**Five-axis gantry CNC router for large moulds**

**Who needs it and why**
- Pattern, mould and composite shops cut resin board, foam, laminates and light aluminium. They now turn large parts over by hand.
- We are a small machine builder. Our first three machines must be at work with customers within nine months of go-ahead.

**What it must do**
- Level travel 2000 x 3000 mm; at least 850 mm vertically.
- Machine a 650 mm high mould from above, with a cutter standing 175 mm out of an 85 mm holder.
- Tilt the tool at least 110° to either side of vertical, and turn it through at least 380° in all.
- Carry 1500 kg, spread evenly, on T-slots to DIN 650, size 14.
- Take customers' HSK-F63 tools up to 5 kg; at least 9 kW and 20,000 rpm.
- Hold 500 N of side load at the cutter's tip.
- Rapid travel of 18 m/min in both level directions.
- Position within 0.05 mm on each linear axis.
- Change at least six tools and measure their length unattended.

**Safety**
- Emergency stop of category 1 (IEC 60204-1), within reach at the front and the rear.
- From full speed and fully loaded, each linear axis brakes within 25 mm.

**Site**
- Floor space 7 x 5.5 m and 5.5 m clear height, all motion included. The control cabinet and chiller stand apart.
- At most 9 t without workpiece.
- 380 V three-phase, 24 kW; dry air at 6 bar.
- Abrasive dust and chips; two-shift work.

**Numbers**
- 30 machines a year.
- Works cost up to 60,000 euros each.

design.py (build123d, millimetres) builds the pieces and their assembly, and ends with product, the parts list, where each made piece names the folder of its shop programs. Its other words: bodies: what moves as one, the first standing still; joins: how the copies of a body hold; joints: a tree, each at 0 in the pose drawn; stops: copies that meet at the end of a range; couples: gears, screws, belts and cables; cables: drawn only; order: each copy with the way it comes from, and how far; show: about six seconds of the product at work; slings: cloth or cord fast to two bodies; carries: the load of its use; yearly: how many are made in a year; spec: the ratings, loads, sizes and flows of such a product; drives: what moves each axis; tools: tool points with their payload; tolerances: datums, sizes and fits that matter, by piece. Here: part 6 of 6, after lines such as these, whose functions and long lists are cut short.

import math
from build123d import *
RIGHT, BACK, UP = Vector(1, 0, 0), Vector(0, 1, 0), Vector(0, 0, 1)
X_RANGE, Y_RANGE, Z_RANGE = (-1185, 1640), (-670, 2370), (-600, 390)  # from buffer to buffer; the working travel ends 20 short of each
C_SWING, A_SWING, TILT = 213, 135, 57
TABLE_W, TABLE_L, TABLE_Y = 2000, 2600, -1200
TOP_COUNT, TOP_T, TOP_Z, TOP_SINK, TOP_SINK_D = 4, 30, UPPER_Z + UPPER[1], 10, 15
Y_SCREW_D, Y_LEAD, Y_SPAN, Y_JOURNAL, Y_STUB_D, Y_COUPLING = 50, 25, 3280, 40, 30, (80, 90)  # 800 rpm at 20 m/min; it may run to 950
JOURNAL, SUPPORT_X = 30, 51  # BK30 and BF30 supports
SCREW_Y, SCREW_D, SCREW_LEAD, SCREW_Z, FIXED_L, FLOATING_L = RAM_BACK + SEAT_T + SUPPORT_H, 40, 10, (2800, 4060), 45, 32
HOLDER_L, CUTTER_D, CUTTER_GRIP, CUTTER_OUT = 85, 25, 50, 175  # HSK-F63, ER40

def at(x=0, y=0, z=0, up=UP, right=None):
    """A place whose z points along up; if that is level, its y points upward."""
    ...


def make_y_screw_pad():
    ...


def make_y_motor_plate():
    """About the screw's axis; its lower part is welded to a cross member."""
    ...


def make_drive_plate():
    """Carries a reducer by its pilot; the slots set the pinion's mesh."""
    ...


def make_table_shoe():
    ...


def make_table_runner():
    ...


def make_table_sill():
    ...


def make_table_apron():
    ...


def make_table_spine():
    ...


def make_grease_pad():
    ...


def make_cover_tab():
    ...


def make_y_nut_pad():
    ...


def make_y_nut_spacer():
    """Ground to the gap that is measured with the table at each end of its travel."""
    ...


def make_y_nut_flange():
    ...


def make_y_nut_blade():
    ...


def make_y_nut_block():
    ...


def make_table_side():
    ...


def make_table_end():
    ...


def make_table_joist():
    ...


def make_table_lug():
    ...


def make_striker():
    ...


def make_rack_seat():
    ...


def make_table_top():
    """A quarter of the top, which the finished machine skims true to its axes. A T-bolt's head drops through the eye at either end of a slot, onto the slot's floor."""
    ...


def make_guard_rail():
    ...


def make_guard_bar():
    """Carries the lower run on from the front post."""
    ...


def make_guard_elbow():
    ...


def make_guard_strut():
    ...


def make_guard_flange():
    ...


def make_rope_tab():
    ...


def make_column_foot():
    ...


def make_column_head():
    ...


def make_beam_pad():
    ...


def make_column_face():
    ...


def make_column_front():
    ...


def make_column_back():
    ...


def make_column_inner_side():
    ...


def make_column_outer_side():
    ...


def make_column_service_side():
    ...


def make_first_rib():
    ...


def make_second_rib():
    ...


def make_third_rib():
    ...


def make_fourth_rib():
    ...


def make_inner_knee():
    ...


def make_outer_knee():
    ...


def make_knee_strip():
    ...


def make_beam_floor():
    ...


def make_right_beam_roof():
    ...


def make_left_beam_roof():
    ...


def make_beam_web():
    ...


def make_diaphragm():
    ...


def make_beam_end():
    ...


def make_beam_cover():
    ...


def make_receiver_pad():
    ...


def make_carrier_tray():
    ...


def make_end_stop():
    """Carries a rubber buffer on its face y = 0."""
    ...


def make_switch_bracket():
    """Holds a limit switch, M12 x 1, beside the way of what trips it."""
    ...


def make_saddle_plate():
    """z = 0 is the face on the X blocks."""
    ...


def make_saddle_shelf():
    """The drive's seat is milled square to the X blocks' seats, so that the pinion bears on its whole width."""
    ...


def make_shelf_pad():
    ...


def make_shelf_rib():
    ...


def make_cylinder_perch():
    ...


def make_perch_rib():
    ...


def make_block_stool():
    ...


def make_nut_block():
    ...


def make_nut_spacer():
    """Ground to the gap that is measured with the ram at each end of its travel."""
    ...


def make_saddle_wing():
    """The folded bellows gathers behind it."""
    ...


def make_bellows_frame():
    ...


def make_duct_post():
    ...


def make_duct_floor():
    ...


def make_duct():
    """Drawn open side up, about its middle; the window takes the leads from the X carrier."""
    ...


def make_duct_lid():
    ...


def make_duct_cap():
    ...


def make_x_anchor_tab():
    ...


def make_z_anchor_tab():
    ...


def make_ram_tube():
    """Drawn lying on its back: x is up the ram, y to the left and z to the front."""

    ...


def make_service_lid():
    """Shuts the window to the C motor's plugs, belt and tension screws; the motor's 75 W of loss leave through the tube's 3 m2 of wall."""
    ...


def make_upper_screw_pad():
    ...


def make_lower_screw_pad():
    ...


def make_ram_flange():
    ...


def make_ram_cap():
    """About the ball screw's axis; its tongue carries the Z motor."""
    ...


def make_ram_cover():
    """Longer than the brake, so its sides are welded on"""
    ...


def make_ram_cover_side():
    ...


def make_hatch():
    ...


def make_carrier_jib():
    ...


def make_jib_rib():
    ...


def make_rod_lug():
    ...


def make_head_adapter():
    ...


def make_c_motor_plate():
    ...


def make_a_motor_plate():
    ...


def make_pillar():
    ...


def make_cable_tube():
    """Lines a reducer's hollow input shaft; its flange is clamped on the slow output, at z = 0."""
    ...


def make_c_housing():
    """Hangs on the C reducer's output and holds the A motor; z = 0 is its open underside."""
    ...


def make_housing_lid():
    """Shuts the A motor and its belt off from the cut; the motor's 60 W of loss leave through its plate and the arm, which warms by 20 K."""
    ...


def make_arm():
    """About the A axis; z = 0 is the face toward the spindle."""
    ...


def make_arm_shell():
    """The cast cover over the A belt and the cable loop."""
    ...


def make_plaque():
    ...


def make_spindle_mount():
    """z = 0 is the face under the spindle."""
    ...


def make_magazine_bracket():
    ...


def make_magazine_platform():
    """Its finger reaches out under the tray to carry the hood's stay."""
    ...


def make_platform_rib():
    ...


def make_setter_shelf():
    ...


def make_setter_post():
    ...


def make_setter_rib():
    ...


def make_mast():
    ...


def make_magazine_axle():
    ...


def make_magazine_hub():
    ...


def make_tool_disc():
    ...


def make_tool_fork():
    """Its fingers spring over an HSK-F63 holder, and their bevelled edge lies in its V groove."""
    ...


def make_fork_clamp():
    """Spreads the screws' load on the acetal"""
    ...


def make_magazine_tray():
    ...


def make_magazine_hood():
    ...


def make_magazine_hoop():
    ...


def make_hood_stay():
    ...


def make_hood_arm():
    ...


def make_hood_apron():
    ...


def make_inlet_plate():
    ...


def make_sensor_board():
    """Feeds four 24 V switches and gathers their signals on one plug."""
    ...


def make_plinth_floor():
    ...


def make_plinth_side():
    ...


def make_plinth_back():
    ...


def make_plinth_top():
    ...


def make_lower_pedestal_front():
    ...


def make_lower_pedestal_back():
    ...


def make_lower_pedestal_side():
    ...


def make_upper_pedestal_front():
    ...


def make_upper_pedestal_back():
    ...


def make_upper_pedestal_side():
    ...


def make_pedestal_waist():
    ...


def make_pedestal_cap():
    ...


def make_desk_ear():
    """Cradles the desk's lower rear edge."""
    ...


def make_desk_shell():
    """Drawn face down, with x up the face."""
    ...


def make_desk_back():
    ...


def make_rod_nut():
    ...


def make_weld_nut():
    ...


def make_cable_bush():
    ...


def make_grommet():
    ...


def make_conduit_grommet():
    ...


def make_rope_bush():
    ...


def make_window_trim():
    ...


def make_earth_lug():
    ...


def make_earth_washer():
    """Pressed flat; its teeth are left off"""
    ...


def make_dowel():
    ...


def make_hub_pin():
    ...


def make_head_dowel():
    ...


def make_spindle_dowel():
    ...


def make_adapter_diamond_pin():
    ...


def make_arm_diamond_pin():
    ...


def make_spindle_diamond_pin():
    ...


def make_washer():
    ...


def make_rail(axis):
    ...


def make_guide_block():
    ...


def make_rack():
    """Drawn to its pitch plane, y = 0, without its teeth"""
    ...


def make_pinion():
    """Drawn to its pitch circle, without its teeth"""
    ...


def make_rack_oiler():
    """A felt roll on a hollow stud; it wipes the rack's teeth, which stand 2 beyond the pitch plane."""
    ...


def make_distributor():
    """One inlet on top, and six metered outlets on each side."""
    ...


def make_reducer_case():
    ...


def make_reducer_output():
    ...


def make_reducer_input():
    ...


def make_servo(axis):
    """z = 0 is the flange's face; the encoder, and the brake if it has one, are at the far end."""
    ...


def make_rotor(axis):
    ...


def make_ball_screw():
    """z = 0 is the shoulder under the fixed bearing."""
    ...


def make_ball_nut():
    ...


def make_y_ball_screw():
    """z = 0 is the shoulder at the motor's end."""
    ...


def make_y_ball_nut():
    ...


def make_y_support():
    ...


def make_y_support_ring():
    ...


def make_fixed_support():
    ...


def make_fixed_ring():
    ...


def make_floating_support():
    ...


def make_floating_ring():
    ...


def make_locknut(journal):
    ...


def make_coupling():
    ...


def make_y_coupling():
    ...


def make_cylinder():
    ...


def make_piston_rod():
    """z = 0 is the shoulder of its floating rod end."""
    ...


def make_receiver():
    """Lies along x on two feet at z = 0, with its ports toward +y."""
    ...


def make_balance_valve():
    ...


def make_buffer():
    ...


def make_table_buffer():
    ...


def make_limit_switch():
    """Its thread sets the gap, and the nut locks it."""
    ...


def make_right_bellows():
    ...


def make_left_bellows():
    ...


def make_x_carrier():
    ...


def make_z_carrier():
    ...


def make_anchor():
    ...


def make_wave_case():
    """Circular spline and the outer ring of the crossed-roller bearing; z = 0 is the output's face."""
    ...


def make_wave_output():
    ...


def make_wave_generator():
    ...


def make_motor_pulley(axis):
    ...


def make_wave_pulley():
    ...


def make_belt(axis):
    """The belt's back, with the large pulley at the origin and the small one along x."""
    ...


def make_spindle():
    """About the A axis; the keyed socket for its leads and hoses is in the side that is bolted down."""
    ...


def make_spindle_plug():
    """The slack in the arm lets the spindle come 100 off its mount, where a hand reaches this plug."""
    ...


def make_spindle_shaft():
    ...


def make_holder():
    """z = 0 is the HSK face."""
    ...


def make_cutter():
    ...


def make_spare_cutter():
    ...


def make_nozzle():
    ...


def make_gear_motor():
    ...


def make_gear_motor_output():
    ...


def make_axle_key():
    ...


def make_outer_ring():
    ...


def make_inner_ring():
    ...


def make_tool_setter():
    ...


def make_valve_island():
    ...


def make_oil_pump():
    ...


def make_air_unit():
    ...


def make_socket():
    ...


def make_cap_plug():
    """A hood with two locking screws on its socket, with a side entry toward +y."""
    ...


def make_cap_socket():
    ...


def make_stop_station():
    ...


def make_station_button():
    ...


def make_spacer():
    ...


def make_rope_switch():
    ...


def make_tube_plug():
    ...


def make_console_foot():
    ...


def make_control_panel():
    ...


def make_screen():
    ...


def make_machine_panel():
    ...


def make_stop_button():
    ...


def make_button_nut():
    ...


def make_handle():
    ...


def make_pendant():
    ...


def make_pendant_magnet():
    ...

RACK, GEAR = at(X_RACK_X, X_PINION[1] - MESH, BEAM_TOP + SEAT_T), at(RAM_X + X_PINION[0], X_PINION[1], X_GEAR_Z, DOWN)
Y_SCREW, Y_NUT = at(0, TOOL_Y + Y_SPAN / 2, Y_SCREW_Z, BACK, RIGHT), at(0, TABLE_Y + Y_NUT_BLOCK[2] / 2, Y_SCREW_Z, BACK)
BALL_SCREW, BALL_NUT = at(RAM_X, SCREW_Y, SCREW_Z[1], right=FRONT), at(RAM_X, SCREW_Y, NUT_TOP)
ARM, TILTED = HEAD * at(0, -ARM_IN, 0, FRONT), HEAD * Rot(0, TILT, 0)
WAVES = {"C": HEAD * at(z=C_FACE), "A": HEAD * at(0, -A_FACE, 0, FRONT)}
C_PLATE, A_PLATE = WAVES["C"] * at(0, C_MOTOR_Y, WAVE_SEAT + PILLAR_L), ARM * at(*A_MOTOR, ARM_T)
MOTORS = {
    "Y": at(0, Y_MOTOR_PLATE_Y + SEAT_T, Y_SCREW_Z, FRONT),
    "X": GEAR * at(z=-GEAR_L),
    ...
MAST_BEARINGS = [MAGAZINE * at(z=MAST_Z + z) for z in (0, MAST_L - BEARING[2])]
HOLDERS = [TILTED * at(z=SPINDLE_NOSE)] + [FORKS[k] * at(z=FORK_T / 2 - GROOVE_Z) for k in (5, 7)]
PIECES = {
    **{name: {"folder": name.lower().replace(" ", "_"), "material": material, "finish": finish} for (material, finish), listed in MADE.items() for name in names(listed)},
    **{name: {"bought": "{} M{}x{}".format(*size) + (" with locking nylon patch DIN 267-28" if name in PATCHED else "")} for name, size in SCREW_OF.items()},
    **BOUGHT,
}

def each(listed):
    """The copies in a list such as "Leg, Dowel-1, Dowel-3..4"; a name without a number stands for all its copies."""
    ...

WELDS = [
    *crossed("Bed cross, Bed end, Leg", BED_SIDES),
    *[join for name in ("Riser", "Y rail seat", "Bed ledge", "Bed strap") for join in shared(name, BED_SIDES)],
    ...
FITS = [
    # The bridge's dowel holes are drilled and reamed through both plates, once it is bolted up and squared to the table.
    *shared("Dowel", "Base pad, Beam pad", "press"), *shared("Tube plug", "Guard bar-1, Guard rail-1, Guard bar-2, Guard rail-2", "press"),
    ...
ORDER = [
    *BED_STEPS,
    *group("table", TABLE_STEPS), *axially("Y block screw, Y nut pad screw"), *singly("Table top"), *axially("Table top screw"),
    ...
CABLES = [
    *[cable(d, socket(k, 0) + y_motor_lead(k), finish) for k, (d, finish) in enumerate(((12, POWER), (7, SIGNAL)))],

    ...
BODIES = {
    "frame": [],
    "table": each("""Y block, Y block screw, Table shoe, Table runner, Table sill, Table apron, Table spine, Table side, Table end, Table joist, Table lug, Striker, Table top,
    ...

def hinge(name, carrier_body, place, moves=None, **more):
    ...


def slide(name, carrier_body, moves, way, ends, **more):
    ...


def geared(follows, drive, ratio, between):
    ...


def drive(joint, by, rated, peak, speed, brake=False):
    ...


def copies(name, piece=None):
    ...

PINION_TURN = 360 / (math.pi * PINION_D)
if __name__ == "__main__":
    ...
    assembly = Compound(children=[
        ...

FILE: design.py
        *copies("Y rail", make_rail("Y")),  # Y rail
        *copies("X rail", make_rail("X")),  # X rail
        *copies("Z rail", make_rail("Z")),  # Z rail
        *copies("Y rail screw"),  # Y rail screw
        *copies("X rail screw"),  # X rail screw
        *copies("Z rail screw"),  # Z rail screw
        *copies("Y block", make_guide_block()),  # Y block
        *copies("X block", make_guide_block()),  # X block
        *copies("Z block", make_guide_block()),  # Z block
        *copies("Y block screw"),  # Y block screw
        *copies("X block screw"),  # X block screw
        *copies("Z block screw"),  # Z block screw
        *copies("Rack seat", make_rack_seat()),  # Rack seat
        *copies("Rack", make_rack()),  # Rack
        *copies("Rack screw"),  # Rack screw
        *copies("Pinion", make_pinion()),  # Pinion
        *copies("Drive plate", make_drive_plate()),  # Drive plate
        *copies("Rack oiler", make_rack_oiler()),  # Rack oiler
        *copies("Washer", make_washer()),  # Washer
        *copies("Drive plate screw"),  # Drive plate screw
        *copies("X reducer case", make_reducer_case()),  # X reducer case
        *copies("X reducer output", make_reducer_output()),  # X reducer output
        *copies("X reducer input", make_reducer_input()),  # X reducer input
        *copies("Reducer screw"),  # Reducer screw
        *copies("Y screw pad", make_y_screw_pad()),  # Y screw pad
        *copies("Y motor plate", make_y_motor_plate()),  # Y motor plate
        *copies("Y support", make_y_support()),  # Y support
        *copies("Y support ring", make_y_support_ring()),  # Y support ring
        *copies("Y support screw"),  # Y support screw
        *copies("Y locknut", make_locknut(Y_JOURNAL)),  # Y locknut
        *copies("Y ball screw", make_y_ball_screw()),  # Y ball screw
        *copies("Y coupling", make_y_coupling()),  # Y coupling
        *copies("Y ball nut", make_y_ball_nut()),  # Y ball nut
        *copies("Y ball nut screw"),  # Y ball nut screw
        *copies("Y nut block", make_y_nut_block()),  # Y nut block
        *copies("Y nut blade", make_y_nut_blade()),  # Y nut blade
        *copies("Y nut flange", make_y_nut_flange()),  # Y nut flange
        *copies("Y nut spacer", make_y_nut_spacer()),  # Y nut spacer
        *copies("Y nut pad", make_y_nut_pad()),  # Y nut pad
        *copies("Y nut pad screw"),  # Y nut pad screw
        *copies("Y servo", make_servo("Y")),  # Y servo
        *copies("Y rotor", make_rotor("Y")),  # Y rotor
        *copies("X servo", make_servo("X")),  # X servo
        *copies("X rotor", make_rotor("X")),  # X rotor
        *copies("Z servo", make_servo("Z")),  # Z servo
        *copies("Z rotor", make_rotor("Z")),  # Z rotor
        *copies("C servo", make_servo("C")),  # C servo
        *copies("C rotor", make_rotor("C")),  # C rotor
        *copies("A servo", make_servo("A")),  # A servo
        *copies("A rotor", make_rotor("A")),  # A rotor
        *copies("Y servo screw"),  # Y servo screw
        *copies("X servo screw"),  # X servo screw
        *copies("Z servo screw"),  # Z servo screw
        *copies("C servo screw"),  # C servo screw
        *copies("A servo screw"),  # A servo screw
        *copies("End stop", make_end_stop()),  # End stop
        *copies("Stop screw"),  # Stop screw
        *copies("Buffer", make_buffer()),  # Buffer
        *copies("Table buffer", make_table_buffer()),  # Table buffer
        *copies("Switch bracket", make_switch_bracket()),  # Switch bracket
        *copies("Limit switch", make_limit_switch()),  # Limit switch
        *copies("Table shoe", make_table_shoe()),  # Table shoe
        *copies("Table runner", make_table_runner()),  # Table runner
        *copies("Table sill", make_table_sill()),  # Table sill
        *copies("Table apron", make_table_apron()),  # Table apron
        *copies("Table spine", make_table_spine()),  # Table spine
        *copies("Cover tab", make_cover_tab()),  # Cover tab
        *copies("Grease pad", make_grease_pad()),  # Grease pad
        *copies("Grease distributor", make_distributor()),  # Grease distributor
        *copies("Oil distributor", make_distributor()),  # Oil distributor
        *copies("Distributor screw"),  # Distributor screw
        *copies("Table side", make_table_side()),  # Table side
        *copies("Table end", make_table_end()),  # Table end
        *copies("Table joist", make_table_joist()),  # Table joist
        *copies("Table lug", make_table_lug()),  # Table lug
        *copies("Striker", make_striker()),  # Striker
        *copies("Table top", make_table_top()),  # Table top
        *copies("Table top screw"),  # Table top screw
        *copies("Guard rail", make_guard_rail()),  # Guard rail
        *copies("Guard bar", make_guard_bar()),  # Guard bar
        *copies("Guard strut", make_guard_strut()),  # Guard strut
        *copies("Guard elbow", make_guard_elbow()),  # Guard elbow
        *copies("Guard flange", make_guard_flange()),  # Guard flange
        *copies("Guard screw"),  # Guard screw
        *copies("Tube plug", make_tube_plug()),  # Tube plug
        *copies("Rope tab", make_rope_tab()),  # Rope tab
        *copies("Rope switch", make_rope_switch()),  # Rope switch
        *copies("Rope switch screw"),  # Rope switch screw
        *copies("Column foot", make_column_foot()),  # Column foot
        *copies("Column head", make_column_head()),  # Column head
        *copies("Column front", make_column_front()),  # Column front
        *copies("Column back", make_column_back()),  # Column back
        *copies("Column face", make_column_face()),  # Column face
        *copies("Column inner side", make_column_inner_side()),  # Column inner side
        *copies("Column service side", make_column_service_side()),  # Column service side
        *copies("Column outer side", make_column_outer_side()),  # Column outer side
        *copies("First rib", make_first_rib()),  # First rib
        *copies("Second rib", make_second_rib()),  # Second rib
        *copies("Third rib", make_third_rib()),  # Third rib
        *copies("Fourth rib", make_fourth_rib()),  # Fourth rib
        *copies("Inner knee", make_inner_knee()),  # Inner knee
        *copies("Outer knee", make_outer_knee()),  # Outer knee
        *copies("Knee strip", make_knee_strip()),  # Knee strip
        *copies("Foot bolt"),  # Foot bolt
        *copies("Head bolt"),  # Head bolt
        *copies("Dowel", make_dowel()),  # Dowel
        *copies("Beam pad", make_beam_pad()),  # Beam pad
        *copies("Beam floor", make_beam_floor()),  # Beam floor
        *copies("Right beam roof", make_right_beam_roof()),  # Right beam roof
        *copies("Left beam roof", make_left_beam_roof()),  # Left beam roof
        *copies("Beam web", make_beam_web()),  # Beam web
        *copies("Diaphragm", make_diaphragm()),  # Diaphragm
        *copies("Beam end", make_beam_end()),  # Beam end
        *copies("Beam cover", make_beam_cover()),  # Beam cover
        *copies("Beam cover screw"),  # Beam cover screw
        *copies("Right bellows", make_right_bellows()),  # Right bellows
        *copies("Left bellows", make_left_bellows()),  # Left bellows
        *copies("Carrier tray", make_carrier_tray()),  # Carrier tray
        *copies("Receiver pad", make_receiver_pad()),  # Receiver pad
        *copies("Receiver", make_receiver()),  # Receiver
        *copies("Receiver screw"),  # Receiver screw
        *copies("Balance valve", make_balance_valve()),  # Balance valve
        *copies("Saddle plate", make_saddle_plate()),  # Saddle plate
        *copies("Saddle shelf", make_saddle_shelf()),  # Saddle shelf
        *copies("Shelf pad", make_shelf_pad()),  # Shelf pad
        *copies("Shelf rib", make_shelf_rib()),  # Shelf rib
        *copies("Cylinder perch", make_cylinder_perch()),  # Cylinder perch
        *copies("Perch rib", make_perch_rib()),  # Perch rib
        *copies("Block stool", make_block_stool()),  # Block stool
        *copies("Nut block", make_nut_block()),  # Nut block
        *copies("Nut spacer", make_nut_spacer()),  # Nut spacer
        *copies("Nut block screw"),  # Nut block screw
        *copies("Ball nut", make_ball_nut()),  # Ball nut
        *copies("Ball nut screw"),  # Ball nut screw
        *copies("Saddle wing", make_saddle_wing()),  # Saddle wing
        *copies("Wing screw"),  # Wing screw
        *copies("Bellows frame", make_bellows_frame()),  # Bellows frame
        *copies("Bellows frame screw"),  # Bellows frame screw
        *copies("Cylinder", make_cylinder()),  # Cylinder
        *copies("Cylinder screw"),  # Cylinder screw
        *copies("Duct post", make_duct_post()),  # Duct post
        *copies("Duct floor", make_duct_floor()),  # Duct floor
        *copies("Duct", make_duct()),  # Duct
        *copies("Duct cap", make_duct_cap()),  # Duct cap
        *copies("Duct lid", make_duct_lid()),  # Duct lid
        *copies("Duct lid screw"),  # Duct lid screw
        *copies("X anchor tab", make_x_anchor_tab()),  # X anchor tab
        *copies("Z anchor tab", make_z_anchor_tab()),  # Z anchor tab
        *copies("Anchor", make_anchor()),  # Anchor
        *copies("Anchor screw"),  # Anchor screw
        *copies("X carrier", make_x_carrier()),  # X carrier
        *copies("Z carrier", make_z_carrier()),  # Z carrier
        *copies("Ram tube", make_ram_tube()),  # Ram tube
        *copies("Ram flange", make_ram_flange()),  # Ram flange
        *copies("Ram cap", make_ram_cap()),  # Ram cap
        *copies("Upper screw pad", make_upper_screw_pad()),  # Upper screw pad
        *copies("Lower screw pad", make_lower_screw_pad()),  # Lower screw pad
        *copies("Fixed support", make_fixed_support()),  # Fixed support
        *copies("Fixed ring", make_fixed_ring()),  # Fixed ring
        *copies("Floating support", make_floating_support()),  # Floating support
        *copies("Floating ring", make_floating_ring()),  # Floating ring
        *copies("Support screw"),  # Support screw
        *copies("Ball screw", make_ball_screw()),  # Ball screw
        *copies("Locknut", make_locknut(JOURNAL)),  # Locknut
        *copies("Coupling", make_coupling()),  # Coupling
        *copies("Rod lug", make_rod_lug()),  # Rod lug
        *copies("Lug screw"),  # Lug screw
        *copies("Piston rod", make_piston_rod()),  # Piston rod
        *copies("Rod nut", make_rod_nut()),  # Rod nut
        *copies("Ram cover", make_ram_cover()),  # Ram cover
        *copies("Ram cover side", make_ram_cover_side()),  # Ram cover side
        *copies("Ram cover screw"),  # Ram cover screw
        *copies("Hatch", make_hatch()),  # Hatch
        *copies("Hatch screw"),  # Hatch screw
        *copies("Service lid", make_service_lid()),  # Service lid
        *copies("Service lid screw"),  # Service lid screw
        *copies("Cap socket", make_cap_socket()),  # Cap socket
        *copies("Cap socket screw"),  # Cap socket screw
        *copies("Cap plug", make_cap_plug()),  # Cap plug
        *copies("Cap plug screw"),  # Cap plug screw
        *copies("Carrier jib", make_carrier_jib()),  # Carrier jib
        *copies("Jib rib", make_jib_rib()),  # Jib rib
        *copies("Head adapter", make_head_adapter()),  # Head adapter
        *copies("Adapter screw"),  # Adapter screw
        *copies("Head dowel", make_head_dowel()),  # Head dowel
        *copies("Adapter diamond pin", make_adapter_diamond_pin()),  # Adapter diamond pin
        *copies("Arm diamond pin", make_arm_diamond_pin()),  # Arm diamond pin
        *copies("Wave case", make_wave_case()),  # Wave case
        *copies("Wave output", make_wave_output()),  # Wave output
        *copies("Cable tube", make_cable_tube()),  # Cable tube
        *copies("Wave generator", make_wave_generator()),  # Wave generator
        *copies("Wave case screw"),  # Wave case screw
        *copies("Wave pulley", make_wave_pulley()),  # Wave pulley
        *copies("C motor pulley", make_motor_pulley("C")),  # C motor pulley
        *copies("A motor pulley", make_motor_pulley("A")),  # A motor pulley
        *copies("C belt", make_belt("C")),  # C belt
        *copies("A belt", make_belt("A")),  # A belt
        *copies("Pillar", make_pillar()),  # Pillar
        *copies("C motor plate", make_c_motor_plate()),  # C motor plate
        *copies("Pillar screw"),  # Pillar screw
        *copies("C housing", make_c_housing()),  # C housing
        *copies("C housing screw"),  # C housing screw
        *copies("Housing lid", make_housing_lid()),  # Housing lid
        *copies("Lid screw"),  # Lid screw
        *copies("Arm", make_arm()),  # Arm
        *copies("Arm screw"),  # Arm screw
        *copies("A motor plate", make_a_motor_plate()),  # A motor plate
        *copies("A plate screw"),  # A plate screw
        *copies("Arm shell", make_arm_shell()),  # Arm shell
        *copies("Shell screw"),  # Shell screw
        *copies("Plaque", make_plaque()),  # Plaque
        *copies("Spindle mount", make_spindle_mount()),  # Spindle mount
        *copies("Mount screw"),  # Mount screw
        *copies("Spindle", make_spindle()),  # Spindle
        *copies("Spindle shaft", make_spindle_shaft()),  # Spindle shaft
        *copies("Spindle plug", make_spindle_plug()),  # Spindle plug
        *copies("Spindle dowel", make_spindle_dowel()),  # Spindle dowel
        *copies("Spindle diamond pin", make_spindle_diamond_pin()),  # Spindle diamond pin
        *copies("Spindle screw"),  # Spindle screw
        *copies("Nozzle", make_nozzle()),  # Nozzle
        *copies("Holder", make_holder()),  # Holder
        *copies("Cutter", make_cutter()),  # Cutter
        *copies("Spare cutter", make_spare_cutter()),  # Spare cutter
        *copies("Magazine bracket", make_magazine_bracket()),  # Magazine bracket
        *copies("Bracket screw"),  # Bracket screw
        *copies("Magazine platform", make_magazine_platform()),  # Magazine platform
        *copies("Platform rib", make_platform_rib()),  # Platform rib
        *copies("Setter shelf", make_setter_shelf()),  # Setter shelf
        *copies("Setter rib", make_setter_rib()),  # Setter rib
        *copies("Setter post", make_setter_post()),  # Setter post
        *copies("Tool setter", make_tool_setter()),  # Tool setter
        *copies("Setter screw"),  # Setter screw
        *copies("Valve island", make_valve_island()),  # Valve island
        *copies("Valve screw"),  # Valve screw
        *copies("Magazine tray", make_magazine_tray()),  # Magazine tray
        *copies("Magazine hood", make_magazine_hood()),  # Magazine hood
        *copies("Magazine hoop", make_magazine_hoop()),  # Magazine hoop
        *copies("Hood stay", make_hood_stay()),  # Hood stay
        *copies("Hood arm", make_hood_arm()),  # Hood arm
        *copies("Hood screw"),  # Hood screw
        *copies("Hood apron", make_hood_apron()),  # Hood apron
        *copies("Mast", make_mast()),  # Mast
        *copies("Outer ring", make_outer_ring()),  # Outer ring
        *copies("Inner ring", make_inner_ring()),  # Inner ring
        *copies("Magazine axle", make_magazine_axle()),  # Magazine axle
        *copies("Axle key", make_axle_key()),  # Axle key
        *copies("Gear motor", make_gear_motor()),  # Gear motor
        *copies("Gear motor output", make_gear_motor_output()),  # Gear motor output
        *copies("Mast screw"),  # Mast screw
        *copies("Magazine hub", make_magazine_hub()),  # Magazine hub
        *copies("Hub pin", make_hub_pin()),  # Hub pin
        *copies("Tool disc", make_tool_disc()),  # Tool disc
        *copies("Hub screw"),  # Hub screw
        *copies("Tool fork", make_tool_fork()),  # Tool fork
        *copies("Fork clamp", make_fork_clamp()),  # Fork clamp
        *copies("Fork screw"),  # Fork screw
        *copies("Oil pump", make_oil_pump()),  # Oil pump
        *copies("Air unit", make_air_unit()),  # Air unit
        *copies("Service screw"),  # Service screw
        *copies("Inlet plate", make_inlet_plate()),  # Inlet plate
        *copies("Inlet screw"),  # Inlet screw
        *copies("Socket", make_socket()),  # Socket
        *copies("Socket screw"),  # Socket screw
        *copies("Earth lug", make_earth_lug()),  # Earth lug
        *copies("Earth washer", make_earth_washer()),  # Earth washer
        *copies("Earth screw"),  # Earth screw
        *copies("Stop station", make_stop_station()),  # Stop station
        *copies("Station button", make_station_button()),  # Station button
        *copies("Station screw"),  # Station screw
        *copies("Spacer", make_spacer()),  # Spacer
        *copies("Sensor board", make_sensor_board()),  # Sensor board
        *copies("Board screw"),  # Board screw
        *copies("Plinth floor", make_plinth_floor()),  # Plinth floor
        *copies("Plinth side", make_plinth_side()),  # Plinth side
        *copies("Plinth back", make_plinth_back()),  # Plinth back
        *copies("Plinth top", make_plinth_top()),  # Plinth top
        *copies("Console foot", make_console_foot()),  # Console foot
        *copies("Lower pedestal front", make_lower_pedestal_front()),  # Lower pedestal front
        *copies("Lower pedestal back", make_lower_pedestal_back()),  # Lower pedestal back
        *copies("Upper pedestal front", make_upper_pedestal_front()),  # Upper pedestal front
        *copies("Upper pedestal back", make_upper_pedestal_back()),  # Upper pedestal back
        *copies("Lower pedestal side", make_lower_pedestal_side()),  # Lower pedestal side
        *copies("Upper pedestal side", make_upper_pedestal_side()),  # Upper pedestal side
        *copies("Pedestal waist", make_pedestal_waist()),  # Pedestal waist
        *copies("Pedestal cap", make_pedestal_cap()),  # Pedestal cap
        *copies("Desk ear", make_desk_ear()),  # Desk ear
        *copies("Desk shell", make_desk_shell()),  # Desk shell
        *copies("Desk back", make_desk_back()),  # Desk back
        *copies("Control panel", make_control_panel()),  # Control panel
        *copies("Screen", make_screen()),  # Screen
        *copies("Machine panel", make_machine_panel()),  # Machine panel
        *copies("Panel screw"),  # Panel screw
        *copies("Stop button", make_stop_button()),  # Stop button
        *copies("Button nut", make_button_nut()),  # Button nut
        *copies("Handle", make_handle()),  # Handle
        *copies("Handle screw"),  # Handle screw
        *copies("Weld nut", make_weld_nut()),  # Weld nut
        *copies("Cable bush", make_cable_bush()),  # Cable bush
        *copies("Grommet", make_grommet()),  # Grommet
        *copies("Window trim", make_window_trim()),  # Window trim
        *copies("Conduit grommet", make_conduit_grommet()),  # Conduit grommet
        *copies("Rope bush", make_rope_bush()),  # Rope bush
        *copies("Pendant", make_pendant()),  # Pendant
        *copies("Pendant magnet", make_pendant_magnet()),  # Pendant magnet
        *copies("Set screw"),  # Set screw
    ])

product = {
    "name": "Five-axis gantry CNC router",
    "yearly": 30,
    "pieces": PIECES,
    "bodies": BODIES,

    "joins": WELDS + FITS,
    "tolerances": {"together": [["Base pad", "Column foot"], ["Column head", "Beam pad"]]},
    "joints": [
        slide("Y", "frame", "table", BACK, Y_RANGE),
        slide("X", "frame", "saddle", RIGHT, X_RANGE),  # tools are changed at CHANGE_X, with C at -90
        slide("Z", "saddle", "ram", UP, Z_RANGE, after={"A": TILT - 90}),
        hinge("C", "ram", WAVES["C"], "arm", range=[-C_SWING, C_SWING]),
        hinge("A", "arm", WAVES["A"], "spindle", range=[TILT - A_SWING, TILT + A_SWING]),
        hinge("S", "spindle", TILTED, "tool"),
        hinge("magazine", "frame", MAST_BEARINGS[0], "carousel"),
        hinge("Y screw", "frame", Y_SCREW),
        hinge("X pinion", "saddle", GEAR),
        hinge("X rotor", "saddle", MOTORS["X"]),
        hinge("Z screw", "ram", BALL_SCREW),
        hinge("C input", "ram", WAVES["C"]),
        hinge("C rotor", "ram", C_PLATE),
        hinge("A input", "arm", WAVES["A"]),
        hinge("A rotor", "arm", A_PLATE),
    ],
    "stops": [
        {"joint": joint, "at": end, "between": each(pair)}
        for joint, end, pair in (
            ("Y", Y_RANGE[0], "Striker-1, Table buffer-1"), ("Y", Y_RANGE[1], "Striker-2, Table buffer-2"),
            ("X", X_RANGE[1], "Shelf pad-1, Buffer-1"), ("X", X_RANGE[0], "Shelf pad-2, Buffer-2"),
            ("Z", Z_RANGE[0], "Cylinder perch-2, Buffer-3"), ("Z", Z_RANGE[1], "Cylinder perch-2, Buffer-4"),
        )
    ],
    "couples": [
        geared("Y screw", "Y", -360 / Y_LEAD, "Y ball screw, Y ball nut"),
        geared("X pinion", "X", PINION_TURN, "Pinion, Rack"),
        geared("X rotor", "X pinion", 10, "X reducer input, X reducer output"),
        geared("Z screw", "Z", 360 / SCREW_LEAD, "Ball screw, Ball nut"),
        *[geared(f"{axis} input", axis, -100, f"Wave generator-{k}, Wave output-{k}") for k, axis in enumerate(WAVES, 1)],
        # The belts' teeth, which make the ratio exactly 2, are left off
        *[{"follows": f"{axis} rotor", "drive": f"{axis} input", "between": each(f"{axis} motor pulley, Wave pulley-{k}"), "belt": f"{axis} belt-1"} for k, axis in enumerate(WAVES, 1)],
    ],
    "drives": [
        drive("Y", "Y servo, Y rotor", 6400, 16000, 333),  # 28.4 N m x 0.9 on a lead of 25
        drive("X", "X servo, X rotor", 3500, 8700, 333),  # 11.5 N m x 10 x 0.97 on the pitch radius
        drive("Z", "Z servo, Z rotor", 6500, 16000, 250, True),  # 11.5 N m x 0.9 on a lead of 10
        drive("C", "C servo, C rotor", 330, 730, 90, True),  # 2.39 N m x 2 x 100 x 0.7
        drive("A", "A servo, A rotor", 265, 730, 90, True),  # 1.91 N m x 2 x 100 x 0.7
        drive("S", "Spindle, Spindle shaft", 8, 10, 144000),
        drive("magazine", "Gear motor, Gear motor output", 28, 80, 180, True),
    ],
    "tools": [
        {"on": "Holder-1", "at": list((HOLDERS[0] * at(z=-HOLDER_L - CUTTER_OUT)).position), "payload_kg": 5},
        {"on": "Table top-2", "at": [0, TABLE_Y, TOP_Z + TOP_T], "payload_kg": 1500},
    ],
    "slings": [
        *[[copy, "frame", "saddle"] for copy in each("Right bellows, Left bellows")],
        *[[copy, "frame", "table"] for copy in each("Front way cover, Rear way cover")],
    ],
    "cables": CABLES,
    "order": ORDER,
    "carries": [{"on": each("Table top"), "newtons": 15000}],
    "show": [
        {"move": {"Y": 850, "X": 450, "Z": -430, "S": 720}, "seconds": 1.5},
        {"move": {"Y": 300, "X": -85, "Z": -380, "C": 90, "A": 15, "S": 1440}, "seconds": 1.2},
        {"move": {"Y": 850, "X": -600, "Z": -330, "C": 180, "A": 25, "S": 2160}, "seconds": 1.2},
        {"move": {"Y": 850, "X": -85, "Z": -100, "C": 180, "A": TILT, "S": 2880, "magazine": 45}, "seconds": 1},
        {"move": {"Y": 1550, "X": -85, "Z": -480, "C": 90, "A": 120, "S": 3600}, "seconds": 1.2},
        {"move": {"Y": 0, "X": 0, "Z": 0, "C": 0, "A": 0, "S": 4320, "magazine": 0}, "seconds": 1.8},
    ],
    "spec": {"grams": 8000000, "volts": 380, "watts": 24000},
}
